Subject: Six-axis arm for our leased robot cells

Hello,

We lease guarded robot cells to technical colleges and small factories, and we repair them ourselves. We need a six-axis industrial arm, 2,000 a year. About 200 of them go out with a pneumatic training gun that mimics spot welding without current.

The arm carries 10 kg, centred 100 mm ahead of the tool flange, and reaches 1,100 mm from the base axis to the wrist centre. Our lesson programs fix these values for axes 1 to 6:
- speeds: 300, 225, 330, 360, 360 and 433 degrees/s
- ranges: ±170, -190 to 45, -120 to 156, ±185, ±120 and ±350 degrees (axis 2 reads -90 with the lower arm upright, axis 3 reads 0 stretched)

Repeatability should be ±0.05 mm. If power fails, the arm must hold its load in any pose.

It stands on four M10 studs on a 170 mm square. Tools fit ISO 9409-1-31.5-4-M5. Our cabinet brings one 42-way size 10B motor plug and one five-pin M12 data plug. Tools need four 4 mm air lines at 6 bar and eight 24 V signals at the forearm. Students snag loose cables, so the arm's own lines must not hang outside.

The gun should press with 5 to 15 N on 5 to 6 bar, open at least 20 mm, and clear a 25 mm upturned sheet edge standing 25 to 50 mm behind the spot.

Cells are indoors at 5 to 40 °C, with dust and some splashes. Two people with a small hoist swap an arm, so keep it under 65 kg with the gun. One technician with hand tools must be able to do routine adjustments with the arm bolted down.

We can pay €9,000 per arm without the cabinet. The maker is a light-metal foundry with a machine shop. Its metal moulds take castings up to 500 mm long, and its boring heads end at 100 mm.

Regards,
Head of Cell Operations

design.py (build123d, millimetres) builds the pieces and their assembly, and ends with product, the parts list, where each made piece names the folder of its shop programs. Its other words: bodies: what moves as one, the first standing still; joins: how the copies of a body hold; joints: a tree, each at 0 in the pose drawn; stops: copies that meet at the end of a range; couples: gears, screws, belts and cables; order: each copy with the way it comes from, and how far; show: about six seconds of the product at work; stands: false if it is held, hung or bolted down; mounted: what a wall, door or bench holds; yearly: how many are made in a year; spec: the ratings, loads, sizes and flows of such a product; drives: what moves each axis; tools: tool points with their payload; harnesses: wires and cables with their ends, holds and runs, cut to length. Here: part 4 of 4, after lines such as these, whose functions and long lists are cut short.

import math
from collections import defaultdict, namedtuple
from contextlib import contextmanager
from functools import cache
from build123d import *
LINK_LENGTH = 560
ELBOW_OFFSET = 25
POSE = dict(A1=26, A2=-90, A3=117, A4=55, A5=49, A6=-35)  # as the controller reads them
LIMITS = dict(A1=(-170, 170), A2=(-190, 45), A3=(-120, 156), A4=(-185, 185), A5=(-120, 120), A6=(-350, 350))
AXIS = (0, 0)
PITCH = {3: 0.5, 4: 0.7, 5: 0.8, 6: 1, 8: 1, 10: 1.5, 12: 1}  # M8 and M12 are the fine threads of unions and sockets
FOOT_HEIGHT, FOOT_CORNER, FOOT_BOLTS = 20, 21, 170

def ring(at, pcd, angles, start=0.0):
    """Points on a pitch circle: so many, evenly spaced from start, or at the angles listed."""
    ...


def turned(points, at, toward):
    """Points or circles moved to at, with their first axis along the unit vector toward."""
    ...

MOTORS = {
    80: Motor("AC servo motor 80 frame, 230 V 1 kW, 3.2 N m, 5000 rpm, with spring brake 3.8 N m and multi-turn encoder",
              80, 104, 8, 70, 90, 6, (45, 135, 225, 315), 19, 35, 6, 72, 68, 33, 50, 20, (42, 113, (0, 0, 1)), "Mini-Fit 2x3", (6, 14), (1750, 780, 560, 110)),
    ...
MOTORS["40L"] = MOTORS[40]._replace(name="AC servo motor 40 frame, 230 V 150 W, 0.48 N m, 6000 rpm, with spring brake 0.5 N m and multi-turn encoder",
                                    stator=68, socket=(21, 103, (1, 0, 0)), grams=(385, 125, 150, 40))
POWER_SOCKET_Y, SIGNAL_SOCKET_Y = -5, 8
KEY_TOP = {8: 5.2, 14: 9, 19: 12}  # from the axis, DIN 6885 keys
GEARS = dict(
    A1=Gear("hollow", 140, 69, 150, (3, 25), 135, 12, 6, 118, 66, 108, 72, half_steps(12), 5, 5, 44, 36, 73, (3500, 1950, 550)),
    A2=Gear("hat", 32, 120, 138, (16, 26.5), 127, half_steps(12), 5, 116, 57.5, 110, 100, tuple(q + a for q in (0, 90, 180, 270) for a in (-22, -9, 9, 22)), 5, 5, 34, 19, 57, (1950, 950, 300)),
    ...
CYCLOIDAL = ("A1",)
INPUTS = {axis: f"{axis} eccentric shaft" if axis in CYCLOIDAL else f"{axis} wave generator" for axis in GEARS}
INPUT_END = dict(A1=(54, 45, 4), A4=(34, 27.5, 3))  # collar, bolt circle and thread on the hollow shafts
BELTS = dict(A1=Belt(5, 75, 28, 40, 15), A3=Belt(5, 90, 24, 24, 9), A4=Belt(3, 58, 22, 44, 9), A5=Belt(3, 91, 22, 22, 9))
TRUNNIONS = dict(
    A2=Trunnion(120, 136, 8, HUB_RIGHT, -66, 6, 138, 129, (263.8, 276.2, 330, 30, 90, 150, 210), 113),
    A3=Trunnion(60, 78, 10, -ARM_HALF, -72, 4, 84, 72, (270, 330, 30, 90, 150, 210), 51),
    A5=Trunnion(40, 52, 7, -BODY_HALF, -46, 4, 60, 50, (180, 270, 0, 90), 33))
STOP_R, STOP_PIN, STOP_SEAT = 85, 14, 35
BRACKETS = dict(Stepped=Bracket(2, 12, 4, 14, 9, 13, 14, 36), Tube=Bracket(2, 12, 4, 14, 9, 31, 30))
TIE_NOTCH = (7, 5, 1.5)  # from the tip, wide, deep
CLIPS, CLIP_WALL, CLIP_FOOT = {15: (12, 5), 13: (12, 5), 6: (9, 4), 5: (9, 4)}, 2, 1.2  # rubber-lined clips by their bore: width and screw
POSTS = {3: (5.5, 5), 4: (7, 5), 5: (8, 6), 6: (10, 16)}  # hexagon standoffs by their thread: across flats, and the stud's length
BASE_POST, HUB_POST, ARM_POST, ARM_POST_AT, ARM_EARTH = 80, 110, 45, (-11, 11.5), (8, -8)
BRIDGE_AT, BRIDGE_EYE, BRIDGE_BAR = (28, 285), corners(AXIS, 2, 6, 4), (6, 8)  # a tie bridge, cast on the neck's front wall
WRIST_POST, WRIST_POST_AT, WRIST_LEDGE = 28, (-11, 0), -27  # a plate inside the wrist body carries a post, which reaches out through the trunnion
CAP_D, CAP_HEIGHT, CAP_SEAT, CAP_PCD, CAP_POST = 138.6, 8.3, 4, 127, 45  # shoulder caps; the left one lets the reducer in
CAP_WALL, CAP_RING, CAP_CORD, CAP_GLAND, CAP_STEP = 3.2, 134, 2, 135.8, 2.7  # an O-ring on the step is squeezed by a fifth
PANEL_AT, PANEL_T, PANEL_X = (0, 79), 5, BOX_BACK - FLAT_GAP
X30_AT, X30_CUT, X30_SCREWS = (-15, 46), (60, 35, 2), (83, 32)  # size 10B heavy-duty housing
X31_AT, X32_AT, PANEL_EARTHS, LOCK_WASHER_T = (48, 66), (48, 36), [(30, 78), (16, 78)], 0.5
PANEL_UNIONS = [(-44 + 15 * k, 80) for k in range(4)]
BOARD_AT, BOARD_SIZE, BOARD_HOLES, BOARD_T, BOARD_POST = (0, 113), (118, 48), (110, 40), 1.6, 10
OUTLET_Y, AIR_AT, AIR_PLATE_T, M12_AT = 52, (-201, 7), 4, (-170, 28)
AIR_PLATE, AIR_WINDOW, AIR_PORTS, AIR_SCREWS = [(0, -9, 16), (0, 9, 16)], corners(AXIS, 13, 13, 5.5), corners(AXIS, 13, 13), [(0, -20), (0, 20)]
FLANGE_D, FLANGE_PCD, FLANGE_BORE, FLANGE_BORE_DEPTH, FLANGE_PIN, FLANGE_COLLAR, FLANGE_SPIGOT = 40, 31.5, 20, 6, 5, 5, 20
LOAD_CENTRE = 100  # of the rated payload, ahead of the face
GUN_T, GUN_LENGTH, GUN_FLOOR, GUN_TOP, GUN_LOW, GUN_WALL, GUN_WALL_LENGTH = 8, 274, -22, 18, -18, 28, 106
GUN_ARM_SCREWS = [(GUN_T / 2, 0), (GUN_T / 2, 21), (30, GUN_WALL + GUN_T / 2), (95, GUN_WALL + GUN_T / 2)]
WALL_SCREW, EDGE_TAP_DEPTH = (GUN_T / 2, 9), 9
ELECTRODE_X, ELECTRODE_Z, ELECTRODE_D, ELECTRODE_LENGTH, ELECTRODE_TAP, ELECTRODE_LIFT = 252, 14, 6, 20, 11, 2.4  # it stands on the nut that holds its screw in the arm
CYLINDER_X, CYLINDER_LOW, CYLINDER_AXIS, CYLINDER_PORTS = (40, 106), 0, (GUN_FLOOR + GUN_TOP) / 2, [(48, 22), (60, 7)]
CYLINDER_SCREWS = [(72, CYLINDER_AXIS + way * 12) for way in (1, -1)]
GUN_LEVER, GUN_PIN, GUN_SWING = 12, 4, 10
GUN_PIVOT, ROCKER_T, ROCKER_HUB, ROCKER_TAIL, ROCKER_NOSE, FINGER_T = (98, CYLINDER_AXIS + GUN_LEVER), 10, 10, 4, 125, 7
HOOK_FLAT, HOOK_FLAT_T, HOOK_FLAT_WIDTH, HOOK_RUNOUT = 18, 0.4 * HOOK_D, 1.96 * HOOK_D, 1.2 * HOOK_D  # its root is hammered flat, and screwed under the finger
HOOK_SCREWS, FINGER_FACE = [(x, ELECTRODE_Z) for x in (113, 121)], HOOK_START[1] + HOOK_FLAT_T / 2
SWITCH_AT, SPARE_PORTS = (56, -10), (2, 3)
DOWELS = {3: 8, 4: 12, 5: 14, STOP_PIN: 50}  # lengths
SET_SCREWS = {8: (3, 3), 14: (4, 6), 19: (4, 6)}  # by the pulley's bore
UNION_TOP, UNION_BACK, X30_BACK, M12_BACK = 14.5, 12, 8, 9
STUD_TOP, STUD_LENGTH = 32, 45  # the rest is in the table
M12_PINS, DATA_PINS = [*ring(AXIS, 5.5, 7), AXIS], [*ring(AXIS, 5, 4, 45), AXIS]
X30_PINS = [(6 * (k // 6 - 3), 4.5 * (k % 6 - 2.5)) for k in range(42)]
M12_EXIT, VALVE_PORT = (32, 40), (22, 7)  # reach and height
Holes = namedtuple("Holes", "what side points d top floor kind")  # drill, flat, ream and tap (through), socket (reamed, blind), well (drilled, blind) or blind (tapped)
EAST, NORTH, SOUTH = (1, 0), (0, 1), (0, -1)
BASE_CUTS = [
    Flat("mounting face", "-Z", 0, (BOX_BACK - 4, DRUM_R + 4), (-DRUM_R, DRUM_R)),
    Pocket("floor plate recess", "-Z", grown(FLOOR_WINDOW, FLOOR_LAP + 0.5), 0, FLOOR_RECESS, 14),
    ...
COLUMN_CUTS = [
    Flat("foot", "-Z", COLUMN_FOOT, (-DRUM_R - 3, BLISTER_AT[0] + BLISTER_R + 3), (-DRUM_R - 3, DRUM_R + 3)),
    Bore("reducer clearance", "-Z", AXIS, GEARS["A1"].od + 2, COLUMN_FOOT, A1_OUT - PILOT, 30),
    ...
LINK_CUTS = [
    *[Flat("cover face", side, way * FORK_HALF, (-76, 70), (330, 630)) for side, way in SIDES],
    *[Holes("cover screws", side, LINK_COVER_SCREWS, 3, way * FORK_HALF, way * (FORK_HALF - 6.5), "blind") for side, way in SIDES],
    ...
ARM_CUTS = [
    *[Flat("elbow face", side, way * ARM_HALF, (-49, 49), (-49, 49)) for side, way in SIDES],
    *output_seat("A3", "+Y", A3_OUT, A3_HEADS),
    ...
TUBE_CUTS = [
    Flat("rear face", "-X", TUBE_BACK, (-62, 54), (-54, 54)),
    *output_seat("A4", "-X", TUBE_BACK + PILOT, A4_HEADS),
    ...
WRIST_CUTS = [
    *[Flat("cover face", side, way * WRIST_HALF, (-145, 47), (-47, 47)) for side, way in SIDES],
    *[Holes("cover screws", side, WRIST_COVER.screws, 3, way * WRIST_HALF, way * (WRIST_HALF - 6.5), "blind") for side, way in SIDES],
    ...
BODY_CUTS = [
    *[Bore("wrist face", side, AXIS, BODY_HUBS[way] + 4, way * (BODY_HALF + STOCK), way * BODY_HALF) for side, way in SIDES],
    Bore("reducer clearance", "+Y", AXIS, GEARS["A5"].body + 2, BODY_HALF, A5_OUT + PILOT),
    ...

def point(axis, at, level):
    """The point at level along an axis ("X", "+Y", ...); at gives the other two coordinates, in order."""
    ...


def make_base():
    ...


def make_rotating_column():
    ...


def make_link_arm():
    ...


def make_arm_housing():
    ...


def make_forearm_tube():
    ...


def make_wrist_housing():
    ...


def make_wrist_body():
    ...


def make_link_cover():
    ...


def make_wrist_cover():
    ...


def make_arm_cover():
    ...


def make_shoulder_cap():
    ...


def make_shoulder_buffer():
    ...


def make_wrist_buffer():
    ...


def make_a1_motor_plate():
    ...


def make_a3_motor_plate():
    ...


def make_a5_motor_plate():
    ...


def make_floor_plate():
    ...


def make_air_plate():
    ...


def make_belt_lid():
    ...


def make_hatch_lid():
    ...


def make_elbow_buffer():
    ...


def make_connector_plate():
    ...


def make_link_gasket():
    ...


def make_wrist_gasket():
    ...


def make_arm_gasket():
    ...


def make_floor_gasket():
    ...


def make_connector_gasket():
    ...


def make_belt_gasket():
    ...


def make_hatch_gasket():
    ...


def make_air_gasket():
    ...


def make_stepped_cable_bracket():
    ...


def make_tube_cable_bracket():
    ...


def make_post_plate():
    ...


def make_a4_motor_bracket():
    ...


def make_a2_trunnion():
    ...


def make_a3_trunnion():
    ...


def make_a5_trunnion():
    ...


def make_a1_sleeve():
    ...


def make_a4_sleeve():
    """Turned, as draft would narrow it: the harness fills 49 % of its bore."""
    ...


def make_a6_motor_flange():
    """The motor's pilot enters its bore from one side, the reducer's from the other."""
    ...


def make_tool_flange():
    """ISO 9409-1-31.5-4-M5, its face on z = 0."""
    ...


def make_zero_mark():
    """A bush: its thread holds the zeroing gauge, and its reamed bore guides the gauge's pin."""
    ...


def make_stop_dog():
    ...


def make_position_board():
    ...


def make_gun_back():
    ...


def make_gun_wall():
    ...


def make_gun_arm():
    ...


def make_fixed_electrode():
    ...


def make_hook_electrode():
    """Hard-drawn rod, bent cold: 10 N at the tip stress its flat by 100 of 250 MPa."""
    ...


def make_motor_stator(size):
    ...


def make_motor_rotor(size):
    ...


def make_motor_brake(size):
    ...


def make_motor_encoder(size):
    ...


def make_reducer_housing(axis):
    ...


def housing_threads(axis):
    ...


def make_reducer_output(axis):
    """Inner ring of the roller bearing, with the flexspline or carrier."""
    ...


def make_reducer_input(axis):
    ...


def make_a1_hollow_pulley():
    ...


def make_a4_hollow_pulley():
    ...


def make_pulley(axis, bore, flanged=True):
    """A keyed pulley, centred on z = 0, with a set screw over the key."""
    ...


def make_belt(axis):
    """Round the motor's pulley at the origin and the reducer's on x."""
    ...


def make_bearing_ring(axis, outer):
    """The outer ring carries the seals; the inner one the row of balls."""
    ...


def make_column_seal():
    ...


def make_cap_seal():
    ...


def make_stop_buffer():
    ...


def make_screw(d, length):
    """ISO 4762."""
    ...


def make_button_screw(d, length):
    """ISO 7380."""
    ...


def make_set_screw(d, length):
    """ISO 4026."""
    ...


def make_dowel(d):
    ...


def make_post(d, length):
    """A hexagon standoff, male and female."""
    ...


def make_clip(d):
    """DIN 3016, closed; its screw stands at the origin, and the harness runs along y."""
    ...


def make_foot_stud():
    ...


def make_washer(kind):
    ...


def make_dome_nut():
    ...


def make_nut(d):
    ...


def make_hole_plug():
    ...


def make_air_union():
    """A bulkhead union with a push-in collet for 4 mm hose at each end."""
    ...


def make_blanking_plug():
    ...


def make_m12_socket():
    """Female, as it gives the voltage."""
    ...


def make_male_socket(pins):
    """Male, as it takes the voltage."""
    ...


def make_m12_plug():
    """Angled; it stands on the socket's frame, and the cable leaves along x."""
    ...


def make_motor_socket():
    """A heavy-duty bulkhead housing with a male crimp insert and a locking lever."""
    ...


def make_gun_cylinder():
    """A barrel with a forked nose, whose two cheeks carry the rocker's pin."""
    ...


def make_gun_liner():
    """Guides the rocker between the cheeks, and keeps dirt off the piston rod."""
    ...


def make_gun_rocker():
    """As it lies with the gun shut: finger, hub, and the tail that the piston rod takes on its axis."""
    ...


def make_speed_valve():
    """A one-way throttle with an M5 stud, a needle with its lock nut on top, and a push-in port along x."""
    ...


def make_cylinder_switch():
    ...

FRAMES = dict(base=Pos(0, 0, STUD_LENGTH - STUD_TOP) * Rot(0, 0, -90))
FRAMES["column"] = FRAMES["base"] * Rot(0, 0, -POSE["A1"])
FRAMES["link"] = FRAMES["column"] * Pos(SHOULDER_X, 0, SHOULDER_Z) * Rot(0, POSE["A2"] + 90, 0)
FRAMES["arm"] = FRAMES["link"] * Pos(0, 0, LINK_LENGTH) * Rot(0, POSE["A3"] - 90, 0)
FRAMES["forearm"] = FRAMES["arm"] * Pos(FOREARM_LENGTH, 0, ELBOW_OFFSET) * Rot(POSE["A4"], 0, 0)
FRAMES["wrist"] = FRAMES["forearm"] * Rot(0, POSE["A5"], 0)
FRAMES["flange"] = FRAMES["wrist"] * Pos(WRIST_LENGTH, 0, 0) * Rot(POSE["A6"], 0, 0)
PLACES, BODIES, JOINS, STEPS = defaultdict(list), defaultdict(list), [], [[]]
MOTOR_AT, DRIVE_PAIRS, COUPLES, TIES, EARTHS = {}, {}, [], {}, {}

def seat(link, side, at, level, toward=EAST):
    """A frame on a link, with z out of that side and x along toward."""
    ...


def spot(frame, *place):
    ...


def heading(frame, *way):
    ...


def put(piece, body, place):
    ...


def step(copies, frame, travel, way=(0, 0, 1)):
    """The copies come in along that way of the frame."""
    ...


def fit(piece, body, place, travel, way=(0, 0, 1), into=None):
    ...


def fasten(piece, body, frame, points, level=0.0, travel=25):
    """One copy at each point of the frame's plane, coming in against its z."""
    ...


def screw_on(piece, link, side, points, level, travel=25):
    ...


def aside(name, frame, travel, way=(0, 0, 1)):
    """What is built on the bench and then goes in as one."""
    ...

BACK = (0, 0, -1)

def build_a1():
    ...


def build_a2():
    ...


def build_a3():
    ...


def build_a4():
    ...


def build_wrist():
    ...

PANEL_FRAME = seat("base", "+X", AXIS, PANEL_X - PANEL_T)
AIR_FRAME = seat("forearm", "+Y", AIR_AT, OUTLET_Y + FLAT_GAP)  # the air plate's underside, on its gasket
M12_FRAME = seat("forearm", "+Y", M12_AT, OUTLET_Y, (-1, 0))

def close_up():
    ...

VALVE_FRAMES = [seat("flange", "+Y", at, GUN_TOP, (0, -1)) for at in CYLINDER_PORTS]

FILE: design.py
def build_gun():
    gun = FRAMES["flange"]
    fit("Gun back", "flange", seat("flange", "+X", AXIS, 0), 20)
    screw_on("Screw M5x16", "flange", "+X", ring(AXIS, FLANGE_PCD, 4, 45), GUN_T)
    fit("Gun wall", "flange", seat("flange", "+Z", AXIS, GUN_WALL), 20)
    screw_on("Button screw M4x16", "flange", "+Z", [WALL_SCREW], GUN_WALL + GUN_T)
    fit("Gun arm", "flange", seat("flange", "-Y", AXIS, GUN_FLOOR), 20)
    screw_on("Button screw M4x16", "flange", "-Y", GUN_ARM_SCREWS, GUN_FLOOR - GUN_T)
    screw_on("Screw M3x20", "flange", "-Y", [(ELECTRODE_X, ELECTRODE_Z)], GUN_FLOOR - GUN_T)
    screw_on("Electrode nut", "flange", "+Y", [(ELECTRODE_X, ELECTRODE_Z)], GUN_FLOOR)
    screw_on("Fixed electrode", "flange", "+Y", [(ELECTRODE_X, ELECTRODE_Z)], GUN_FLOOR + ELECTRODE_LIFT)
    opened = gun * Pos(GUN_PIVOT) * Rot(0, 0, GUN_SWING) * Pos(GUN_PIVOT).inverse()
    with aside("gun drive", gun, 60, (0, 1, 0)):
        step([put("Gun cylinder", "flange", gun), put("Gun liner", "flange", gun), put("Gun rocker", "hook", opened)], gun, 0)
        fit("Hook electrode", "hook", opened * Pos(0, 0, ELECTRODE_Z), 20, (0, -1, 0))
        fasten("Button screw M3x8", "hook", opened * Location(Plane.XZ), HOOK_SCREWS, HOOK_FLAT_T - FINGER_FACE, 15)
        step([put("Speed valve", "flange", place) for place in VALVE_FRAMES], gun, 10, (0, 1, 0))
        fit("Cylinder switch", "flange", seat("flange", "-Z", (SWITCH_AT[0], SWITCH_AT[1] + 5), CYLINDER_LOW), 10)
        screw_on("Screw M3x10", "flange", "-Z", [SWITCH_AT], CYLINDER_LOW - 5)
    screw_on("Button screw M4x16", "flange", "+Z", CYLINDER_SCREWS, GUN_WALL + GUN_T)
    fit("M12 plug", "forearm", M12_FRAME, 15)


build_a1()
build_a2()
build_a3()
build_a4()
build_wrist()
close_up()
build_gun()


# ================================================================ wiring inside the links
# Rails, all from the controller's cabinet, whose stop circuit cuts the first two:
#   motors  230 V three-phase, one servo amplifier each, through X30: A1 and A2 5 A, A3 3.5 A, A4 to A6 1 A; three times that for seconds
#   brakes  24 V, a pair for each motor through X30, 0.3 to 0.5 A; they close without current
#   data    24 V 0.2 A and RS-485 through X31 to J7 of the position board, which gives each encoder 5 V 70 mA and RS-485 at J1 to J6
#   user    eight cores of 24 V 1 A in two screened cables from X32 to X41 on the forearm, for the gun's switch, and four air lines of 6 bar from the cell's valves
#   earth   1.5 mm2 from X30's frame to the connector plate, and on from link to link; the screens go to the plate through the board's posts and X32's shell
# Every single wire is insulated for 600 V, and every signal runs in a screened, twisted pair.
# The trunk, the arm's harness and the wrist's part at plug pairs under the right covers. A new A4 belt is passed over the elbow's plugs, a new A1 belt over X30's insert.
PHASES = dict(A1=("AWG20", 5), A2=("AWG20", 5), A3=("AWG20", 3.5), A4=("AWG24", 1), A5=("AWG24", 1), A6=("AWG24", 1))
IN_THE_LINK = {"after": "A3 belt-1"}  # the trunk is led through the open saddle, and waits in the right cheek for the link arm
IN_THE_WRIST = {"after": "@tool flange"}  # the arm's harness is drawn in before the wrist goes on
M12_COLOURS = ("white", "brown", "green", "yellow", "grey", "pink", "blue", "red")
USER_CORES, M12_SHELL = [(1, 7, 2, 3), (4, 6, 5, 8)], (0, 5)  # the M12 pins of each cable, pair by pair; the shell's solder tab
ELBOW_PLUGS, WRIST_PLUGS = FRAMES["link"] * Pos(-2, -64, 368) * Rot(37, 0, 0), FRAMES["forearm"] * Pos(-96, -68, 0) * Rot(0, 40, 0)
PAIRS = {  # housing, link, and a frame whose z points along the wires toward the tool
    "X32": ("Micro-Fit 2x5", "base", seat("base", "-Y", (-180, 30), 12)),
    "A4 pair": ("Micro-Fit 2x3", "link", ELBOW_PLUGS * Pos(-12, 9, 0)),
    "A5 A6 pair": ("Micro-Fit 2x6", "link", ELBOW_PLUGS * Pos(6, 9, 0)),
    "encoder pair": ("DF11 2x8", "link", ELBOW_PLUGS * Pos(-10, -9, 0)),
    "user pair": ("Micro-Fit 2x5", "link", ELBOW_PLUGS * Pos(10, -9, 0)),
    **{f"coupler {k}": ("fitting", "link", ELBOW_PLUGS * Pos(10 * k - 25, 0, 0)) for k in range(1, 5)},  # straight push-in couplers, which aren't drawn
    "X41": ("Micro-Fit 2x5", "forearm", seat("forearm", "-X", (-22, 32), -202)),
    "wrist power": ("Micro-Fit 2x6", "forearm", WRIST_PLUGS * Pos(0, 2.5, 0)),
    "wrist data": ("DF11 2x5", "forearm", WRIST_PLUGS * Pos(0, -5, 0))}


def lead(link, *points):
    return [spot(link, *at) for at in points]


def hold(frame, at, along):
    return {"at": spot(frame, *at), "along": heading(frame, *along)}


def tied(name, at, along):
    """A cable tie, placed in the frame of its bracket or post."""
    copy, frame = TIES[name]
    return {"tie": copy, **hold(frame, at, along)}


def clipped(name):
    copy, frame = TIES[name]
    return {"by": copy, **hold(frame, (0, 0, 0), (0, -1, 0))}


def on_tab(name, d):
    """A tie round a bundle and the tab of a stepped bracket."""
    bracket = BRACKETS["Stepped"]
    return tied(name, (bracket.tip - TIE_NOTCH[0], 0, bracket.height + d / 2), (-1, 0, 0))


def lug(copy, frame):
    """A ring lug lies on its lock washer; its thickness is left out"""
    return {"on": copy, "by": "ring M4", "at": spot(frame, 0, 0, 0), "out": heading(frame, 1, 0, 0), "row": heading(frame, 0, 0, 1)}


def panel_lug(k):
    return lug(f"Earth stud-{k + 2}", seat("base", "+X", PANEL_EARTHS[k], PANEL_X, SOUTH))


def earth_lug(link, turn=0):
    copy, frame = EARTHS[link]
    return {f"{link} earth": lug(copy, frame * Rot(0, 0, turn))}


def earth_wires(*lugs):
    return [["PE", f"{a} earth.1", f"{b} earth.1", "1.5 mm2 green-yellow PTFE flex 600 V", 0] for a, b in zip(lugs, lugs[1:])]


def halves(names, way, mate, **more):
    """One harness's halves of plug pairs; way is 1 if its wires leave them toward the tool."""
    return {name: {"by": by, "body": link, "at": spot(frame, 0, 0, 0), "out": heading(frame, 0, 0, way), "row": heading(frame, 1, 0, 0), "mates": f"{mate}.{name}", **more}
            for name, (by, link, frame) in PAIRS.items() if name in names}


def later(step, places):
    return {name: {**place, **step} for name, place in places.items()}


def contacts(copy, by, frame, points, level, out=(0, 0, 1)):
    """Single wire or hose ends at points of the frame."""
    middle = [sum(v) / len(points) for v in zip(*points)]
    return {"on": copy, "by": by, "at": spot(frame, *middle, level), "out": heading(frame, *out), "pins": {str(k): spot(frame, *at, level) for k, at in enumerate(points, 1)}}


def motor_ends(axis):
    size, place, copy = MOTOR_AT[axis]
    r, depth, way = MOTORS[size].socket
    return {f"{axis} {kind}": {"on": copy, "by": by, "at": spot(place, r, y, -depth), "out": heading(place, *way), "row": heading(place, 0, 1, 0)}
            for kind, by, y in (("power", MOTORS[size].plug, POWER_SOCKET_Y), ("encoder", "JST GH 5", SIGNAL_SOCKET_Y))}


def motor_wires(axis, start, end=None, slots=(0, 0)):
    """Each motor takes six pins of a housing; slots says which six, at both ends."""
    gauge, amps = PHASES[axis]
    cores = [(f"{axis}_U", f"{gauge} black", amps), (f"{axis}_V", f"{gauge} brown", amps), (f"{axis}_W", f"{gauge} grey", amps), ("PE", f"{gauge} green-yellow", 0),
             (f"{axis}_BRAKE", "AWG26 red", 0.5), (f"{axis}_BRAKE_0V", "AWG26 blue", 0.5)]
    return [[net, f"{start}.{6 * slots[0] + pin}", f"{end or axis + ' power'}.{6 * slots[1] + pin}", f"{wire} PTFE flex 600 V", load]
            for pin, (net, wire, load) in enumerate(cores, 1) if (axis, net) != ("A6", "PE")]


def data_cable(line, start, end=None, slots=(0, 0), supply="+5V"):
    return {"kind": "4x0.08 screened twisted pair PTFE robot cable", "d": 2.6, "from": start, "to": end or f"{line} encoder",
            "cores": [[net, *(str(5 * slot + pin) for slot in slots), colour, amps] for pin, (net, colour, amps) in
                      enumerate(((supply, "red", 0.2), ("GND", "black", 0.2), (f"{line}_A", "blue", 0.03), (f"{line}_B", "white", 0.03), ("SCREEN", "drain", 0)), 1)]}


def user_cables(start, end):
    cables = []
    for slot, pins in enumerate(USER_CORES):
        cores = [*((f"USER{pin}", pin, M12_COLOURS[pin - 1], 1) for pin in pins), ("SCREEN", len(M12_PINS) + 1, "drain", 0)]
        cables.append({"kind": "4x0.14 screened twisted pair PTFE robot cable", "d": 3, "from": start, "to": end,
                       "cores": [[net, str(cup if start == "socket" else pin), str(pin), colour, amps] for pin, (net, cup, colour, amps) in enumerate(cores, 5 * slot + 1)]})
    return cables


def hose(start, end):
    return {"kind": "black PU hose", "d": 4, "from": start, "to": end}


# Round A1, A3, A4 and A5 the wires lie in coils, which open and close as the axis turns. Those of A1, A3 and A4 are loose and greased, so that each wire twists by itself.
BASE_COIL = [(*ring(AXIS, 128 - 0.85 * k * k, 1, 60 * k - 90)[0], 48 + 0.5 * k * k) for k in range(12)]
ELBOW_COIL = [(12, -40, -8), (6, -22, -32), (-20, -12, -40), (-46, -6, -22), (-55, -3, 3), (-38, -2, 23)]  # half a turn
ARM_COIL = [(25, -14, 20), (45, -34, 26), (62, -32, 50), (80, -10, 60), (100, 6, 48), (122, 4, 31)]
TUBE_COIL = [point("X", ring(AXIS, 50 * math.sin(math.pi * k / 8) ** 1.5, 1, 20 - 45 * k)[0], 13 * k - 288) for k in range(1, 8)]
WRIST_COIL = [point("Y", ring(AXIS, 48 - 0.8 * k, 1, 90 - 60 * k)[0], 0.8 * k - 68) for k in range(11)]
ELBOW_PAIRS, WRIST_PAIRS = [name for name, (_, link, _) in PAIRS.items() if link == "link"], ["wrist power", "wrist data"]
TRUNK = {
    "name": "Trunk", "after": "Screw M5x20-1",
    "ends": {"X30": contacts("Motor socket-1", "ferrule", PANEL_FRAME, turned(X30_PINS, X30_AT, EAST), X30_BACK),  # the insert's own crimp contacts
             "plate earth": panel_lug(1), **halves(["X32"], 1, "X32 lead"), **motor_ends("A1"),
             **{f"air in {k}": contacts(f"Air union-{k + 4}", "fitting", PANEL_FRAME, [at], UNION_BACK) for k, at in enumerate(PANEL_UNIONS, 1)},
             **{f"J{k}": {"board": "Position board-1", "ref": f"J{k}", "keyed": "numbered sleeves"} for k in range(1, 7)},
             **later(IN_THE_LINK, {**earth_lug("column"), **earth_lug("link"), **motor_ends("A2"), **motor_ends("A3"), **halves(ELBOW_PAIRS, -1, "Arm")})},
    "holds": {**{name: clipped(name) for name in ("base rear", "base front")},
              **later(IN_THE_LINK, {"column": on_tab("column", 16), "hub": tied("hub", (*ring(AXIS, 26, 1, -52)[0], HUB_POST - 11), BACK),
                                    "A2 branch": hold("link", (-18, -20, 58), (0, 0.7, 0.7)),
                                    "neck": {"tie": "Link arm-1", **hold("link", (BRIDGE_AT[0] - 19, 0, BRIDGE_AT[1]), (0, 0, 1))}})},

    "runs": [["X30", 120, "base rear"], ["X32", 90, "base rear"], ["plate earth", 140, "base rear"], ["X30", 125, "A1 power"], ["J1", 140, "A1 encoder"],
             *[[f"J{k}", length, "base rear"] for k, length in enumerate((118, 122, 130, 142, 148), 2)],
             *[[f"air in {k}", length, "base rear"] for k, length in enumerate((120, 122, 126, 132), 1)],
             ["base rear", 99, "base front", 880, *lead("base", *BASE_COIL, (0, 0, 136), (0, 0, 232)), *lead("column", (2, -12, 259), (12, -52, 264), (23, -86, 276)),
              "column", 168, *lead("column", (23, -99, 350), (15, -108, 400), (5, -100, 434)), "hub", 60, "A2 branch"],
             {"via": ["A2 branch", 236, *lead("link", (-14, 0, 130), (-2, 0, 230)), "neck"], "cover": "braid"},  # against chafing on the ribs
             ["A2 branch", 120, *lead("link", (-6, 0, 66), (6, -16, 52), (5, -45, 44)), "A2 power"],
             ["A2 branch", 140, *lead("link", (-2, 6, 70), (14, -14, 54), (9, -45, 44)), "A2 encoder"],
             ["column", 66, *lead("column", (28, -88, 290), (44, -80, 300)), "column earth"],
             ["neck", 95, "A3 power"], ["neck", 105, "A3 encoder"], *[["neck", 115, pair] for pair in ELBOW_PAIRS],
             ["neck", 205, *lead("link", (22, -45, 350), (24, -78, 420)), "link earth"]],
    "wires": [*(wire for k, axis in enumerate(("A1", "A2", "A3")) for wire in motor_wires(axis, "X30", slots=(k, 0))), *motor_wires("A4", "X30", "A4 pair", (3, 0)),
              *motor_wires("A5", "X30", "A5 A6 pair", (4, 0)), *motor_wires("A6", "X30", "A5 A6 pair", (5, 1)), *earth_wires("plate", "column", "link")],
    "cables": [*(data_cable(f"A{k}", f"J{k}") for k in (1, 2, 3)), *(data_cable(f"A{k}", f"J{k}", "encoder pair", (0, k - 4)) for k in (4, 5, 6)),
               *user_cables("X32", "user pair"), *(hose(f"air in {k}", f"coupler {k}") for k in range(1, 5))]}

ARM_HARNESS = {
    "name": "Arm", "after": "Blanking plug-2",
    "ends": {**halves(ELBOW_PAIRS, 1, "Trunk"), **halves(["X41"], -1, "X41 lead", fitted_in_place=True), **earth_lug("link", 180), **earth_lug("arm"), **motor_ends("A4"),
             **{f"air out {k}": contacts(f"Air union-{k}", "fitting", AIR_FRAME, [at], AIR_PLATE_T - UNION_BACK, BACK) for k, at in enumerate(AIR_PORTS, 1)},
             **later(IN_THE_WRIST, {**earth_lug("forearm", 90), **halves(WRIST_PAIRS, -1, "Wrist", fitted_in_place=True)})},
    "holds": {"fork": on_tab("fork", 14), "arm": clipped("arm"), "tube": tied("tube", (BRACKETS["Tube"].reach + 7, 0, BRACKETS["Tube"].height - TIE_NOTCH[0]), BACK),
              "wrist branch": {**hold("forearm", (-119, -42, -26), (0.3, -1, 0)), **IN_THE_WRIST}},
    "runs": [*[[pair, length, "fork"] for pair, length in zip(ELBOW_PAIRS, (78, 75, 84, 77, 86, 84, 84, 87))],
             ["fork", 350, *lead("link", (0, -98, 500), (0, -95, 538), (0, -64, LINK_LENGTH)), *lead("arm", *ELBOW_COIL), "arm",
              460, *lead("arm", *ARM_COIL, (145, 0, ELBOW_OFFSET), (226, 0, ELBOW_OFFSET)), *lead("forearm", *TUBE_COIL), "tube"],
             ["fork", 140, *lead("link", (14, -100, 420), (32, -96, 450), (38, -86, 490)), "link earth"],
             ["arm", 80, *lead("arm", (20, 12, 42)), "A4 power"], ["arm", 70, *lead("arm", (16, 6, 40)), "A4 encoder"],
             ["arm", 90, *lead("arm", (8, 14, 12), (-12, 34, -6)), "arm earth"],
             ["tube", 90, *lead("forearm", (-152, -6, 10), (-156, -18, 22), (-175, -22, 29)), "X41"],
             *[["tube", length, *lead("forearm", (-150, 2, way * 12), (-172, 10, way * 27)), f"air out {k}"] for k, (length, way) in enumerate(((113, 1), (119, -1), (129, -1), (123, 1)), 1)],
             {"via": ["tube", 90, *lead("forearm", (-150, 0, -4), (-134, -10, -18)), "wrist branch"], "cover": "ties"},
             *[["wrist branch", length, pair] for pair, length in zip(WRIST_PAIRS, (40, 50))], ["wrist branch", 70, *lead("forearm", (-100, -56, -28)), "forearm earth"]],
    "wires": [*motor_wires("A4", "A4 pair"), *motor_wires("A5", "A5 A6 pair", "wrist power"), *motor_wires("A6", "A5 A6 pair", "wrist power", (1, 1)),
              *earth_wires("link", "arm", "forearm")],
    "cables": [data_cable("A4", "encoder pair"), *(data_cable(f"A{k}", "encoder pair", "wrist data", (k - 4, k - 5)) for k in (5, 6)),
               *user_cables("user pair", "X41"), *(hose(f"coupler {k}", f"air out {k}") for k in range(1, 5))]}

WRIST_HARNESS = {
    "name": "Wrist", **IN_THE_WRIST,
    "ends": {**halves(WRIST_PAIRS, 1, "Arm"), **earth_lug("forearm"), **motor_ends("A5"), **motor_ends("A6")},
    "holds": {name: clipped(name) for name in ("cheek", "wrist")},
    "runs": [*[[pair, length, "cheek"] for pair, length in zip(WRIST_PAIRS, (40, 45))],
             {"via": ["cheek", 285, *lead("forearm", *WRIST_COIL), "wrist"], "cover": "braid"},  # it glides on the cover
             ["cheek", 67, *lead("forearm", (-42, -60, 14), (-56, -55, 4)), "A5 power"], ["cheek", 87, *lead("forearm", (-38, -58, 9), (-56, -54, -8)), "A5 encoder"],
             ["cheek", 78, *lead("forearm", (-72, -62, 24), (-68, -50, 24), (-52, -50, 24), (-49, -50, 4)), "forearm earth"],
             ["wrist", 50, *lead("wrist", (-8, -55, 13)), "A6 power"], ["wrist", 86, *lead("wrist", (-6, -59, 16), (9, -54, 6), (4, -42, -7)), "A6 encoder"]],
    "wires": [*motor_wires("A5", "wrist power"), *motor_wires("A6", "wrist power", slots=(1, 0)),
              ["PE", "forearm earth.1", "A6 power.4", "0.75 mm2 green-yellow PTFE flex 600 V", 0]],  # the earth chain's last leg: this motor is bolted to the wrist body on bare metal
    "cables": [data_cable(f"A{k}", "wrist data", slots=(k - 5, 0)) for k in (5, 6)]}

USER_LEADS = [{"name": f"{socket} lead", "after": copy, "runs": [["socket", length, socket]], "cables": user_cables("socket", socket),
               "ends": {"socket": contacts(copy, "solder", *cups), **halves([socket], *mate, fitted_in_place=True)}}
              for socket, copy, length, mate, cups in (("X32", "User socket-1", 70, (-1, "Trunk"), (PANEL_FRAME, turned([*M12_PINS, M12_SHELL], X32_AT, EAST), M12_BACK)),
                                                       ("X41", "M12 socket-1", 132, (1, "Arm"), (M12_FRAME, [*M12_PINS, M12_SHELL], -M12_BACK, BACK)))]

DATA_HARNESS = {
    "name": "Data", "after": "Position board-1",
    "ends": {"X31": contacts("Data socket-1", "solder", PANEL_FRAME, turned(DATA_PINS, X31_AT, EAST), M12_BACK), "J7": {"board": "Position board-1", "ref": "J7"}},
    "runs": [["X31", 75, "J7"]], "cables": [data_cable("X31", "X31", "J7", supply="+24V")]}

EARTH_BOND = {
    "name": "Earth", "after": "Earth nut-1",
    "ends": {"X30 frame": contacts("Motor socket-1", "ferrule", PANEL_FRAME, [(X30_AT[0] + 26, X30_AT[1] - 12)], X30_BACK),
             "plate": panel_lug(0)},
    "runs": [["X30 frame", 58, "plate"]], "wires": [["PE", "X30 frame.1", "plate.1", "1.5 mm2 green-yellow flex"]]}

# ---- the gun's lines hang in loops outside the wrist
HOSE_LOOPS = [(615, [(-185, 115, -10), (-170, 150, -55), (-135, 150, -115), (-80, 125, -170), (-25, 95, -205), (15, 60, -205), (35, 30, -175), (45, 10, -140)]),
              (620, [(-185, 120, -15), (-165, 150, -65), (-125, 150, -125), (-75, 120, -190), (-15, 85, -225), (25, 55, -225), (45, 20, -195), (55, 5, -150)])]
GUN_HOSES = [{
    "name": f"Gun air {k + 1}",
    "ends": {"outlet": contacts(f"Air union-{k + 1}", "fitting", AIR_FRAME, [AIR_PORTS[k]], AIR_PLATE_T + UNION_TOP),
             "valve": contacts(f"Speed valve-{k + 1}", "fitting", VALVE_FRAMES[k], [(VALVE_PORT[0], 0)], VALVE_PORT[1], (1, 0, 0))},
    "runs": [["outlet", length, *lead("forearm", *points), "valve"]], "cables": [hose("outlet", "valve")]} for k, (length, points) in enumerate(HOSE_LOOPS)]

SWITCH_CORES = [["USER2", "2", "1", "brown", 0.1], ["USER7", "7", "3", "blue", 0.1], ["USER1", "1", "4", "black", 0.1]]
GUN_SIGNAL = {
    "name": "Gun signal",
    "ends": {"X41": {"on": "M12 socket-1", "drawn": "M12 plug-1", "by": "M12 8", "at": spot(M12_FRAME, M12_EXIT[0], 0, M12_EXIT[1]), "out": heading(M12_FRAME, 1, 0, 0)},
             "joint": {"by": "splice", "body": "forearm", **hold("forearm", (-215, -12, 50.5), (1, 0, 0))},
             "switch": {"on": "Cylinder switch-1", "by": "lead", "at": spot("flange", SWITCH_AT[0], SWITCH_AT[1] + 11, CYLINDER_LOW - 5), "out": heading("flange", 0, 1, -1)}},
    "holds": {name: {"by": "tape", "on": "Forearm tube-1", **hold("forearm", at, (1, 0, 0))} for name, at in (("rear tape", (-244, -12, 51.5)), ("front tape", (-186, -12, 49)))},
    "runs": [["X41", 200, *lead("forearm", (-245, 86, 30), (-282, 60, 42), (-285, 22, 58), (-268, -8, 54)), "rear tape", 29.3, "joint"],
             ["joint", 30, "front tape", 770, *lead("forearm", (-158, 12, 58), (-150, 65, 62), (-125, 110, 75), (-110, 140, 60), (-90, 125, 30), (-95, 105, -10), (-100, 95, -50), (-95, 70, -90),
                                                 (-100, 60, -145), (-90, 25, -185), (-55, -15, -205), (-20, -40, -205), (25, -50, -185), (55, -38, -160), (76, -12, -130)), "switch"]],
    "cables": [{"kind": "yellow 3x0.25 PUR cable", "d": 4.5, "from": "X41", "to": "joint", "cores": SWITCH_CORES},
               {"kind": "black 3x0.25 PUR robot cable", "d": 4, "from": "joint", "to": "switch", "cores": [[net, pin, pin, *rest] for net, _, pin, *rest in SWITCH_CORES]}]}

HARNESSES = [TRUNK, ARM_HARNESS, WRIST_HARNESS, *USER_LEADS, DATA_HARNESS, EARTH_BOND, *GUN_HOSES, GUN_SIGNAL]


def copies(piece, shape):
    return [place * shape for place in PLACES[piece]]


if __name__ == "__main__":
    assembly = Compound(children=[
        *copies("Base", make_base()),  # Base
        *copies("A1 hollow pulley", make_a1_hollow_pulley()),  # A1 hollow pulley
        *copies("A1 motor plate", make_a1_motor_plate()),  # A1 motor plate
        *copies("Stop dog", make_stop_dog()),  # Stop dog
        *copies("Shoulder buffer", make_shoulder_buffer()),  # Shoulder buffer
        *copies("Elbow buffer", make_elbow_buffer()),  # Elbow buffer
        *copies("Stop pin", make_dowel(STOP_PIN)),  # Stop pin
        *copies("Stop buffer", make_stop_buffer()),  # Stop buffer
        *copies("Column seal", make_column_seal()),  # Column seal
        *copies("Cap seal", make_cap_seal()),  # Cap seal
        *copies("Rotating column", make_rotating_column()),  # Rotating column
        *copies("A1 sleeve", make_a1_sleeve()),  # A1 sleeve
        *copies("Zero mark", make_zero_mark()),  # Zero mark
        *copies("Link arm", make_link_arm()),  # Link arm
        *copies("A2 trunnion", make_a2_trunnion()),  # A2 trunnion
        *copies("Stepped cable bracket", make_stepped_cable_bracket()),  # Stepped cable bracket
        *copies("Tube cable bracket", make_tube_cable_bracket()),  # Tube cable bracket
        *copies("Post plate", make_post_plate()),  # Post plate
        *copies("Arm housing", make_arm_housing()),  # Arm housing
        *copies("A3 trunnion", make_a3_trunnion()),  # A3 trunnion
        *copies("A3 motor plate", make_a3_motor_plate()),  # A3 motor plate
        *copies("A4 motor bracket", make_a4_motor_bracket()),  # A4 motor bracket
        *copies("A4 hollow pulley", make_a4_hollow_pulley()),  # A4 hollow pulley
        *copies("Forearm tube", make_forearm_tube()),  # Forearm tube
        *copies("A4 sleeve", make_a4_sleeve()),  # A4 sleeve
        *copies("M12 socket", make_m12_socket()),  # M12 socket
        *copies("Data socket", make_male_socket(DATA_PINS)),  # Data socket
        *copies("User socket", make_male_socket(M12_PINS)),  # User socket
        *copies("Wrist housing", make_wrist_housing()),  # Wrist housing
        *copies("Hole plug", make_hole_plug()),  # Hole plug
        *copies("Wrist buffer", make_wrist_buffer()),  # Wrist buffer
        *copies("Wrist body", make_wrist_body()),  # Wrist body
        *copies("A5 trunnion", make_a5_trunnion()),  # A5 trunnion
        *copies("A5 motor plate", make_a5_motor_plate()),  # A5 motor plate
        *copies("A6 motor flange", make_a6_motor_flange()),  # A6 motor flange
        *copies("Tool flange", make_tool_flange()),  # Tool flange
        *copies("Connector plate", make_connector_plate()),  # Connector plate
        *copies("Motor socket", make_motor_socket()),  # Motor socket
        *copies("Air union", make_air_union()),  # Air union
        *copies("Position board", make_position_board()),  # Position board
        *copies("Air plate", make_air_plate()),  # Air plate
        *copies("Blanking plug", make_blanking_plug()),  # Blanking plug
        *copies("Floor plate", make_floor_plate()),  # Floor plate
        *copies("Floor gasket", make_floor_gasket()),  # Floor gasket
        *copies("Connector gasket", make_connector_gasket()),  # Connector gasket
        *copies("Belt gasket", make_belt_gasket()),  # Belt gasket
        *copies("Belt lid", make_belt_lid()),  # Belt lid
        *copies("Hatch gasket", make_hatch_gasket()),  # Hatch gasket
        *copies("Air gasket", make_air_gasket()),  # Air gasket
        *copies("Hatch lid", make_hatch_lid()),  # Hatch lid
        *copies("Arm gasket", make_arm_gasket()),  # Arm gasket
        *copies("Shoulder cap", make_shoulder_cap()),  # Shoulder cap
        *copies("Link gasket", make_link_gasket()),  # Link gasket
        *copies("Link cover", make_link_cover()),  # Link cover
        *copies("Wrist gasket", make_wrist_gasket()),  # Wrist gasket
        *copies("Wrist cover", make_wrist_cover()),  # Wrist cover
        *copies("Arm cover", make_arm_cover()),  # Arm cover
        *copies("Foot stud", make_foot_stud()),  # Foot stud
        *copies("Foot washer", make_washer("Foot washer")),  # Foot washer
        *copies("Dome nut", make_dome_nut()),  # Dome nut
        *copies("Gun back", make_gun_back()),  # Gun back
        *copies("Gun wall", make_gun_wall()),  # Gun wall
        *copies("Gun arm", make_gun_arm()),  # Gun arm
        *copies("Button screw M4x16", make_button_screw(4, 16)),  # Button screw M4x16
        *copies("Fixed electrode", make_fixed_electrode()),  # Fixed electrode
        *copies("Gun cylinder", make_gun_cylinder()),  # Gun cylinder
        *copies("Gun liner", make_gun_liner()),  # Gun liner
        *copies("Gun rocker", make_gun_rocker()),  # Gun rocker
        *copies("Hook electrode", make_hook_electrode()),  # Hook electrode
        *copies("Electrode nut", make_nut(3)),  # Electrode nut
        *copies("Speed valve", make_speed_valve()),  # Speed valve
        *copies("Cylinder switch", make_cylinder_switch()),  # Cylinder switch
        *copies("M12 plug", make_m12_plug()),  # M12 plug
        *copies("Motor 80 stator", make_motor_stator(80)),  # Motor 80 stator
        *copies("Motor 80 brake", make_motor_brake(80)),  # Motor 80 brake
        *copies("Motor 80 encoder", make_motor_encoder(80)),  # Motor 80 encoder
        *copies("Motor 80 rotor", make_motor_rotor(80)),  # Motor 80 rotor
        *copies("Motor 60 stator", make_motor_stator(60)),  # Motor 60 stator
        *copies("Motor 60 brake", make_motor_brake(60)),  # Motor 60 brake
        *copies("Motor 60 encoder", make_motor_encoder(60)),  # Motor 60 encoder
        *copies("Motor 60 rotor", make_motor_rotor(60)),  # Motor 60 rotor
        *copies("Motor 40 stator", make_motor_stator(40)),  # Motor 40 stator
        *copies("Motor 40 brake", make_motor_brake(40)),  # Motor 40 brake
        *copies("Motor 40 encoder", make_motor_encoder(40)),  # Motor 40 encoder
        *copies("Motor 40 rotor", make_motor_rotor(40)),  # Motor 40 rotor
        *copies("Motor 40L stator", make_motor_stator("40L")),  # Motor 40L stator
        *copies("Motor 40L brake", make_motor_brake("40L")),  # Motor 40L brake
        *copies("Motor 40L encoder", make_motor_encoder("40L")),  # Motor 40L encoder
        *copies("Motor 40L rotor", make_motor_rotor("40L")),  # Motor 40L rotor
        *copies("A1 reducer housing", make_reducer_housing("A1")),  # A1 reducer housing
        *copies("A1 reducer output", make_reducer_output("A1")),  # A1 reducer output
        *copies("A1 eccentric shaft", make_reducer_input("A1")),  # A1 eccentric shaft
        *copies("A1 belt", make_belt("A1")),  # A1 belt
        *copies("A2 reducer housing", make_reducer_housing("A2")),  # A2 reducer housing
        *copies("A2 reducer output", make_reducer_output("A2")),  # A2 reducer output
        *copies("A2 wave generator", make_reducer_input("A2")),  # A2 wave generator
        *copies("A3 reducer housing", make_reducer_housing("A3")),  # A3 reducer housing
        *copies("A3 reducer output", make_reducer_output("A3")),  # A3 reducer output
        *copies("A3 wave generator", make_reducer_input("A3")),  # A3 wave generator
        *copies("A3 belt", make_belt("A3")),  # A3 belt
        *copies("A4 reducer housing", make_reducer_housing("A4")),  # A4 reducer housing
        *copies("A4 reducer output", make_reducer_output("A4")),  # A4 reducer output
        *copies("A4 wave generator", make_reducer_input("A4")),  # A4 wave generator
        *copies("A4 belt", make_belt("A4")),  # A4 belt
        *copies("A5 reducer housing", make_reducer_housing("A5")),  # A5 reducer housing
        *copies("A5 reducer output", make_reducer_output("A5")),  # A5 reducer output
        *copies("A5 wave generator", make_reducer_input("A5")),  # A5 wave generator
        *copies("A5 belt", make_belt("A5")),  # A5 belt
        *copies("A6 reducer housing", make_reducer_housing("A6")),  # A6 reducer housing
        *copies("A6 reducer output", make_reducer_output("A6")),  # A6 reducer output
        *copies("A6 wave generator", make_reducer_input("A6")),  # A6 wave generator
        *copies("Pulley 28T", make_pulley("A1", 19)),  # Pulley 28T
        *copies("A2 bearing outer ring", make_bearing_ring("A2", True)),  # A2 bearing outer ring
        *copies("A2 bearing inner ring", make_bearing_ring("A2", False)),  # A2 bearing inner ring
        *copies("A3 bearing outer ring", make_bearing_ring("A3", True)),  # A3 bearing outer ring
        *copies("A3 bearing inner ring", make_bearing_ring("A3", False)),  # A3 bearing inner ring
        *copies("Pulley 24T", make_pulley("A3", 14)),  # Pulley 24T
        *copies("Pulley 22T", make_pulley("A5", 8)),  # Pulley 22T
        *copies("Plain pulley 24T", make_pulley("A3", 14, flanged=False)),  # Plain pulley 24T
        *copies("Plain pulley 22T", make_pulley("A5", 8, flanged=False)),  # Plain pulley 22T
        *copies("A5 bearing outer ring", make_bearing_ring("A5", True)),  # A5 bearing outer ring
        *copies("A5 bearing inner ring", make_bearing_ring("A5", False)),  # A5 bearing inner ring
        *copies("Board post", make_post(3, BOARD_POST)),  # Board post
        *copies("Cap post", make_post(3, CAP_POST)),  # Cap post
        *copies("Base post", make_post(5, BASE_POST)),  # Base post
        *copies("Arm post", make_post(5, ARM_POST)),  # Arm post
        *copies("Hub post", make_post(6, HUB_POST)),  # Hub post
        *copies("Wrist post", make_post(4, WRIST_POST)),  # Wrist post
        *copies("Cable clip 15", make_clip(15)),  # Cable clip 15
        *copies("Cable clip 13", make_clip(13)),  # Cable clip 13
        *copies("Cable clip 6", make_clip(6)),  # Cable clip 6
        *copies("Cable clip 5", make_clip(5)),  # Cable clip 5
        *copies("Dowel 3", make_dowel(3)),  # Dowel 3
        *copies("Dowel 4", make_dowel(4)),  # Dowel 4
        *copies("Dowel 5", make_dowel(5)),  # Dowel 5
        *copies("Button screw M3x8", make_button_screw(3, 8)),  # Button screw M3x8
        *copies("Button screw M4x8", make_button_screw(4, 8)),  # Button screw M4x8
        *copies("Button screw M4x10", make_button_screw(4, 10)),  # Button screw M4x10
        *copies("Button screw M4x12", make_button_screw(4, 12)),  # Button screw M4x12
        *copies("Screw M3x10", make_screw(3, 10)),  # Screw M3x10
        *copies("Screw M3x12", make_screw(3, 12)),  # Screw M3x12
        *copies("Screw M3x20", make_screw(3, 20)),  # Screw M3x20
        *copies("Screw M3x8", make_screw(3, 8)),  # Screw M3x8
        *copies("Screw M4x10", make_screw(4, 10)),  # Screw M4x10
        *copies("Screw M4x12", make_screw(4, 12)),  # Screw M4x12
        *copies("Screw M4x14", make_screw(4, 14)),  # Screw M4x14
        *copies("Screw M4x16", make_screw(4, 16)),  # Screw M4x16
        *copies("Screw M4x20", make_screw(4, 20)),  # Screw M4x20
        *copies("Screw M4x8", make_screw(4, 8)),  # Screw M4x8
        *copies("Earth stud", make_screw(4, 12)),  # Earth stud
        *copies("Earth screw", make_screw(4, 8)),  # Earth screw
        *copies("Lock washer", make_washer("Lock washer")),  # Lock washer
        *copies("Earth nut", make_nut(4)),  # Earth nut
        *copies("Screw M5x12", make_screw(5, 12)),  # Screw M5x12
        *copies("Screw M5x16", make_screw(5, 16)),  # Screw M5x16
        *copies("Screw M5x20", make_screw(5, 20)),  # Screw M5x20
        *copies("Screw M5x8", make_screw(5, 8)),  # Screw M5x8
        *copies("Screw M6x16", make_screw(6, 16)),  # Screw M6x16
        *copies("Screw M6x20", make_screw(6, 20)),  # Screw M6x20
        *copies("Screw M6x30", make_screw(6, 30)),  # Screw M6x30
        *copies("Screw M4x55", make_screw(4, 55)),  # Screw M4x55
        *copies("Washer M4", make_washer("Washer M4")),  # Washer M4
        *copies("Thick washer", make_washer("Thick washer")),  # Thick washer
        *copies("Sealing washer", make_washer("Sealing washer")),  # Sealing washer
        *copies("Set screw M3x3", make_set_screw(3, 3)),  # Set screw M3x3
        *copies("Set screw M4x6", make_set_screw(4, 6)),  # Set screw M4x6
        *copies("Set screw M5x6", make_set_screw(5, 6)),  # Set screw M5x6
    ])


# ================================================================ the product
WHITE, WHITE_PLASTIC, GREY = "#f1efe8 paint", "#f1efe8 plastic", "#8c8884 paint"
MADE = {  # the foundry treats the castings to T6 before they are cut, which is no step of their routes
    "Base": ("aluminium A356", GREY), "Hatch lid": ("aluminium 5052-H32", GREY),
    **{name: ("aluminium A356", WHITE) for name in ("Rotating column", "Link arm", "Arm housing", "Forearm tube", "Wrist housing", "Wrist body")},
    **{name: ("PC-ABS V0", WHITE_PLASTIC) for name in ("Shoulder cap", "Link cover", "Arm cover", "Wrist cover")},
    **{name: ("foam", "#c9c7c2 rubber") for name in ("Link gasket", "Wrist gasket", "Arm gasket")},  # closed-cell EPDM
    **{name: ("rubber NBR", "black rubber") for name in ("Floor gasket", "Connector gasket", "Belt gasket", "Hatch gasket", "Air gasket")},
    **{name: ("mild steel S235", "zinc steel") for name in ("A1 motor plate", "A3 motor plate", "A5 motor plate", "Floor plate", "Connector plate")},
    **{name: ("steel DC01", "zinc steel") for name in ("A4 motor bracket", "Stepped cable bracket", "Tube cable bracket", "Post plate")},
    **{name: ("steel C45", "blackened steel") for name in ("A2 trunnion", "A3 trunnion", "A5 trunnion")},
    **{name: ("acetal (POM)", "white plastic") for name in ("A1 sleeve", "A4 sleeve")},
    "A6 motor flange": ("aluminium 6061-T6", "aluminium"), "Stop dog": ("structural steel S355", "zinc steel"),
    **{name: ("stainless steel 303", "stainless steel") for name in ("Tool flange", "Zero mark")},
    **{name: ("copper", "copper") for name in ("Fixed electrode", "Hook electrode")},
    **{name: ("aluminium 6061-T6", "#f03a22 paint") for name in ("Gun back", "Gun wall", "Gun arm")},
    "Belt lid": ("aluminium 5052-H32", WHITE), "Air plate": ("aluminium 5052-H32", "#55524f anodised aluminium"),
    **{name: ("rubber NBR", "#f1efe8 rubber") for name in ("Shoulder buffer", "Elbow buffer", "Wrist buffer")}, "Position board": ("FR4", "green")}


def thread(d, at, start, end, male=False):
    return {"male": male, "d": d, "pitch": PITCH[d], "from": [*at, start], "to": [*at, end]}


def bought(name, finish, material, grams, *threads):
    return {"bought": name, "finish": finish, "material": material, "grams": grams, **({"threads": list(threads)} if threads else {})}


def motor_pieces(size):
    m = MOTORS[size]
    return {f"Motor {size} stator": bought(m.name, "black paint", "steel", m.grams[0]),
            f"Motor {size} rotor": bought(m.name, "bright steel", "steel", m.grams[1], thread(m.centre[0], AXIS, m.shaft_l, m.shaft_l - m.centre[1])),
            f"Motor {size} brake": bought(m.name, "grey steel", "steel", m.grams[2]),
            f"Motor {size} encoder": bought(m.name, "#b02820 paint", "aluminium", m.grams[3])}


def reducer_pieces(axis):
    g = GEARS[axis]
    name = (f"cycloidal reducer, hollow unit {g.size}, {g.ratio} to 1, 200 N m, 500 peak, sealed, with roller bearings for 1160 N m of tilt" if axis in CYCLOIDAL else
            f"strain wave reducer, {g.kind} unit {g.size}, {'flat' if axis == 'A5' else 'high torque'}, {g.ratio} to 1, sealed, with crossed roller bearing")
    _, pcd, screw = INPUT_END.get(axis, (0, 0, 0))
    return {f"{axis} reducer housing": bought(name, "#3a3c40 paint" if axis == "A6" else "grey steel", "alloy steel", g.grams[0],
                                              *[thread(d, at, top, floor) for d, points, top, floor in housing_threads(axis) for at in points]),
            f"{axis} reducer output": bought(name, "blackened steel" if axis == "A6" else "bright steel", "bearing steel", g.grams[1],
                                             *[thread(g.out_screw, at, 0, -2 * g.out_screw - 1) for at in ring(AXIS, g.out_pcd, g.out_angles)]),
            INPUTS[axis]: bought(name, "bright steel", "alloy steel", g.grams[2], *[thread(screw, at, -g.end, -g.back - 0.8) for at in ring(AXIS, pcd, 6) if screw])}


GUN_DRIVE = "pneumatic lever clamp cylinder (angular gripper with one jaw), bore 20, lever 12, 1.6 N m at 6 bar, double acting"
PIECES = {
    **{name: {"folder": name.lower().replace(" ", "_"), "material": material, "finish": finish} for name, (material, finish) in MADE.items()},
    **{name: sheet for size in MOTORS for name, sheet in motor_pieces(size).items()},
    **{name: sheet for axis in GEARS for name, sheet in reducer_pieces(axis).items()},
    **{f"{axis} belt": {**bought(f"timing belt HTD {b.pitch}M, {b.width} wide, endless, {b.pitch * b.teeth} long", "black rubber", "rubber", round(b.pitch ** 2 * b.teeth * b.width / 1300)),
                        "flexible": True} for axis, b in BELTS.items()},
    **{f"{kind} {BELTS[axis].driver}T": bought(f"{rims} timing pulley HTD {BELTS[axis].pitch}M, {BELTS[axis].driver} teeth, {BELTS[axis].width} mm belt, bore {bore}, keyway", "aluminium", "aluminium 6061", grams,
                                               {**thread(SET_SCREWS[bore][0], AXIS, 0, 0), "from": [KEY_TOP[bore], 0, 0], "to": [KEY_TOP[bore] + SET_SCREWS[bore][1] + 0.5, 0, 0]})
       for axis, bore, grams in (("A1", 19, 55), ("A3", 14, 32), ("A5", 8, 9))
       for kind, rims in (("Pulley", "flanged"), ("Plain pulley", "flangeless")) if f"{kind} {BELTS[axis].driver}T" in PLACES},
    **{f"{axis} hollow pulley": bought(f"flangeless timing pulley HTD {BELTS[axis].pitch}M, {BELTS[axis].driven} teeth, {BELTS[axis].width} mm belt, finish-bored {GEARS[axis].bore} and drilled",
                                       "aluminium", "aluminium 6061", grams) for axis, grams in (("A1", 72), ("A4", 22))},
    **{f"{axis} bearing {part} ring": bought(f"sealed thin section ball bearing {t.d} x {t.od} x {t.width}", "ground steel", "bearing steel", round((t.od ** 2 - t.d ** 2) * t.width / 450))
       for axis, t in TRUNNIONS.items() for part in ("outer", "inner")},
    **{name: {"bought": f"{standard} {name.split()[-1]}", "finish": "zinc steel"} for name in PLACES
       for kind, standard in (("Screw", "ISO4762"), ("Button screw", "ISO7380"), ("Set screw", "ISO4026")) if name.startswith(kind)},
    **{f"Dowel {d}": {"bought": f"ISO2338 {d}x{length}"} for d, length in DOWELS.items() if d != STOP_PIN},
    **{name: bought(f"hexagon standoff M{d} x {length}, male and female", "nickel", "steel", round(length * POSTS[d][0] ** 2 / 140),
                    thread(d, AXIS, 0, -POSTS[d][1], True), thread(d, AXIS, length, length - POSTS[d][1] - 3))
       for name, d, length in (("Board post", 3, BOARD_POST), ("Cap post", 3, CAP_POST), ("Base post", 5, BASE_POST), ("Arm post", 5, ARM_POST), ("Hub post", 6, HUB_POST),
                               ("Wrist post", 4, WRIST_POST))},
    **{f"Cable clip {d}": bought(f"rubber-lined cable clip DIN 3016, {d} x {width}, M{screw}", "zinc steel", "steel", d // 2) for d, (width, screw) in CLIPS.items()},
    "Earth screw": {"bought": "ISO4762 M4x8", "finish": "zinc steel"},
    "Earth stud": {"bought": "ISO4762 M4x12", "finish": "zinc steel"}, "Earth nut": {"bought": "ISO4032 M4"}, "Electrode nut": {"bought": "ISO4032 M3"},
    "Lock washer": bought("serrated lock washer DIN 6798 A 4.3", "zinc steel", "spring steel", 0.1),
    "Washer M4": {"bought": "ISO7089 M4"}, "Thick washer": bought("thick washer DIN 7349 6.4", "zinc steel", "steel", 4.6),
    "Sealing washer": bought("sealing washer DIN 7603 A 4 x 8", "aluminium", "aluminium", 0.1),
    "Foot stud": {"bought": f"ROD M10x{STUD_LENGTH}"}, "Foot washer": {"bought": "ISO7089 M10"}, "Dome nut": {"bought": "DIN1587 M10", "finish": "chrome"},
    "Column seal": bought("axial lip seal 192 x 200 x 6", "black rubber", "rubber NBR", 16),
    "Stop buffer": bought("hollow rubber buffer 20 x 8 x 20, 90 Shore A", "black rubber", "rubber NBR", 6.5),
    "Stop pin": bought("hardened dowel pin 14 m6 x 50, steel, DIN 6325", "ground steel", "bearing steel", 60),
    "Cap seal": {"bought": f"ORING {CAP_RING}x{CAP_CORD}"},
    "Hole plug": bought("snap-in hole plug 10", WHITE_PLASTIC, "LDPE", 0.3),
    "Air union": bought("push-in bulkhead union for 4 mm hose, M8 x 1, 10 bar", "#2f8fc4 plastic", "brass", 6, thread(8, AXIS, 0, -5, True)),
    "Blanking plug": bought("blanking plug 4 for push-in fittings", "nickel", "brass", 4),
    "M12 socket": bought("M12 panel socket, A-coded, 8 pins, female, 30 V 2 A", "nickel", "brass", 14, thread(12, AXIS, 0, -M12_BACK, True), thread(12, AXIS, 13, 4)),
    "Data socket": bought("M12 panel socket, B-coded, 5 pins, male, screened, 60 V 4 A", "nickel", "brass", 14, thread(12, AXIS, 0, -M12_BACK, True)),
    "User socket": bought("M12 panel socket, A-coded, 8 pins, male, 30 V 2 A", "nickel", "brass", 14, thread(12, AXIS, 0, -M12_BACK, True)),
    "M12 plug": bought("M12 angled plug, A-coded, 8 pins, 30 V 2 A", "nickel", "zinc", 45, thread(12, AXIS, 13.5, 4, True)),
    "Motor socket": bought("heavy-duty bulkhead socket size 10B, high-density insert, 42 male crimp contacts and earth, 250 V 10 A", "grey paint", "aluminium", 185),
    "Gun cylinder": bought(GUN_DRIVE, "aluminium", "aluminium", 150, *[thread(4, at, GUN_WALL, GUN_WALL - 10) for at in CYLINDER_SCREWS], thread(3, SWITCH_AT, CYLINDER_LOW, CYLINDER_LOW + 6),
                           *[{**thread(5, AXIS, 0, 0), "from": [x, GUN_TOP, z], "to": [x, GUN_TOP - 5, z]} for x, z in CYLINDER_PORTS]),
    "Gun liner": bought(GUN_DRIVE, "black plastic", "PA6", 11),
    "Gun rocker": bought(GUN_DRIVE, "bright steel", "steel", 22,
                         *[{**thread(3, AXIS, 0, 0), "from": [x, FINGER_FACE, z], "to": [x, FINGER_FACE + FINGER_T, z]} for x, z in HOOK_SCREWS]),
    "Speed valve": bought("one-way throttle elbow M5 for 4 mm hose", "nickel", "brass", 9, thread(5, AXIS, 0, -4, True)),
    "Cylinder switch": bought("magnetic cylinder switch, PNP, 24 V 0.1 A, with lead", "black plastic", "PA6", 4)}

# the threads that the machines cut
for name, cuts in (("Base", BASE_CUTS), ("Rotating column", COLUMN_CUTS), ("Link arm", LINK_CUTS), ("Arm housing", ARM_CUTS), ("Forearm tube", TUBE_CUTS),
                   ("Wrist housing", WRIST_CUTS), ("Wrist body", BODY_CUTS)):
    PIECES[name]["threads"] = [{**thread(c.d, AXIS, 0, 0), "from": list(point(c.side, at, c.top)), "to": list(point(c.side, at, c.floor))}
                               for c in cuts if isinstance(c, Holes) and c.kind in ("tap", "blind") for at in c.points]

LINKS = list(FRAMES)
AXES = dict(A1=(0, 0, -1), A2=(0, 1, 0), A3=(0, 1, 0), A4=(1, 0, 0), A5=(0, 1, 0), A6=(1, 0, 0))
# rated: at most the motor's torque times the ratio at 70 to 73 % efficiency; peak: at most what the gear set bears in starts and stops
RATINGS = dict(A1=(165, 395, 300), A2=(280, 459, 225), A3=(135, 204, 330), A4=(33, 66, 360), A5=(27, 53, 360), A6=(18, 53, 433))  # N m rated and peak, degrees a second


def axis_joints(k, axis):
    """The axis itself, its reducer's input and its motor's rotor."""
    fixed, moving = LINKS[k], LINKS[k + 1]
    hinge = lambda name, on, moves, at: {"name": name, "type": "hinge", "on": on, "moves": moves, "at": spot(at, 0, 0, 0), "axis": heading(moving, *AXES[axis])}
    return [{**hinge(axis, fixed, moving, moving), "range": [end - POSE[axis] for end in LIMITS[axis]]},
            *([hinge(f"{axis} input", fixed, f"{axis} input", PLACES[INPUTS[axis]][0])] if axis in BELTS else []),
            hinge(f"{axis} rotor", moving if axis == "A2" else fixed, f"{axis} rotor", MOTOR_AT[axis][1])]


product = {
    "name": "Six-axis industrial arm, 1100 reach, with a teaching welding gun",
    "yearly": 2000,
    "pieces": PIECES,
    "bodies": dict(BODIES),
    "joins": JOINS,
    "joints": [*(joint for k, axis in enumerate(AXES) for joint in axis_joints(k, axis)),
               {"name": "gun", "type": "hinge", "on": "flange", "moves": "hook", "at": spot("flange", *GUN_PIVOT, ELECTRODE_Z), "axis": heading("flange", 0, 0, -1), "range": [0, GUN_SWING]}],
    "stops": [{"joint": "gun", "at": GUN_SWING, "between": ["Hook electrode-1", "Fixed electrode-1"]}],
    "couples": COUPLES,
    "drives": [*({"joint": axis, "by": DRIVE_PAIRS[axis], "rated": rated, "peak": peak, "speed": speed, "brake": True} for axis, (rated, peak, speed) in RATINGS.items()),
               {"joint": "gun", "by": ["Gun cylinder-1", "Gun rocker-1"], "rated": 1.3, "peak": 1.6, "speed": 75}],  # at 5 and 6 bar
    "tools": [{"on": "Tool flange-1", "at": spot("flange", LOAD_CENTRE, 0, 0), "payload_kg": 10}],
    "harnesses": HARNESSES,
    "order": STEPS[0],
    "show": [{"move": {"A1": -55, "A2": 30, "A3": -10, "A4": -55, "A5": -5, "A6": 35}, "seconds": 1.3}, {"move": {"gun": GUN_SWING}, "seconds": 0.4}, {"move": {"gun": 0}, "seconds": 0.3},
             {"move": {"A1": -15, "A2": -10, "A3": -35, "A4": -20, "A5": -70, "A6": 0}, "seconds": 1.1},
             {"move": {"A1": 35, "A2": 38, "A3": -25, "A4": 25, "A5": 15, "A6": -45}, "seconds": 1.2}, {"move": {"gun": GUN_SWING}, "seconds": 0.4}, {"move": {"gun": 0}, "seconds": 0.3},
             {"move": dict.fromkeys(AXES, 0), "seconds": 1.2}],
    "stands": False,
    "mounted": ["Base-1", *(f"Foot stud-{k}" for k in range(1, 5))],
    "spec": {"grams": 55500,
             "mates": [["Tool flange-1", f"PCD {FLANGE_PCD}"], ["Base-1", f"holes {FOOT_BOLTS}"]],
             "flows": [{"of": "air", "bar": 6, "in": spot(PANEL_FRAME, *inlet, -8), "out": spot(AIR_FRAME, *outlet, AIR_PLATE_T + 2), "bore": 2}
                       for inlet, outlet in zip(PANEL_UNIONS, AIR_PORTS)]},
}
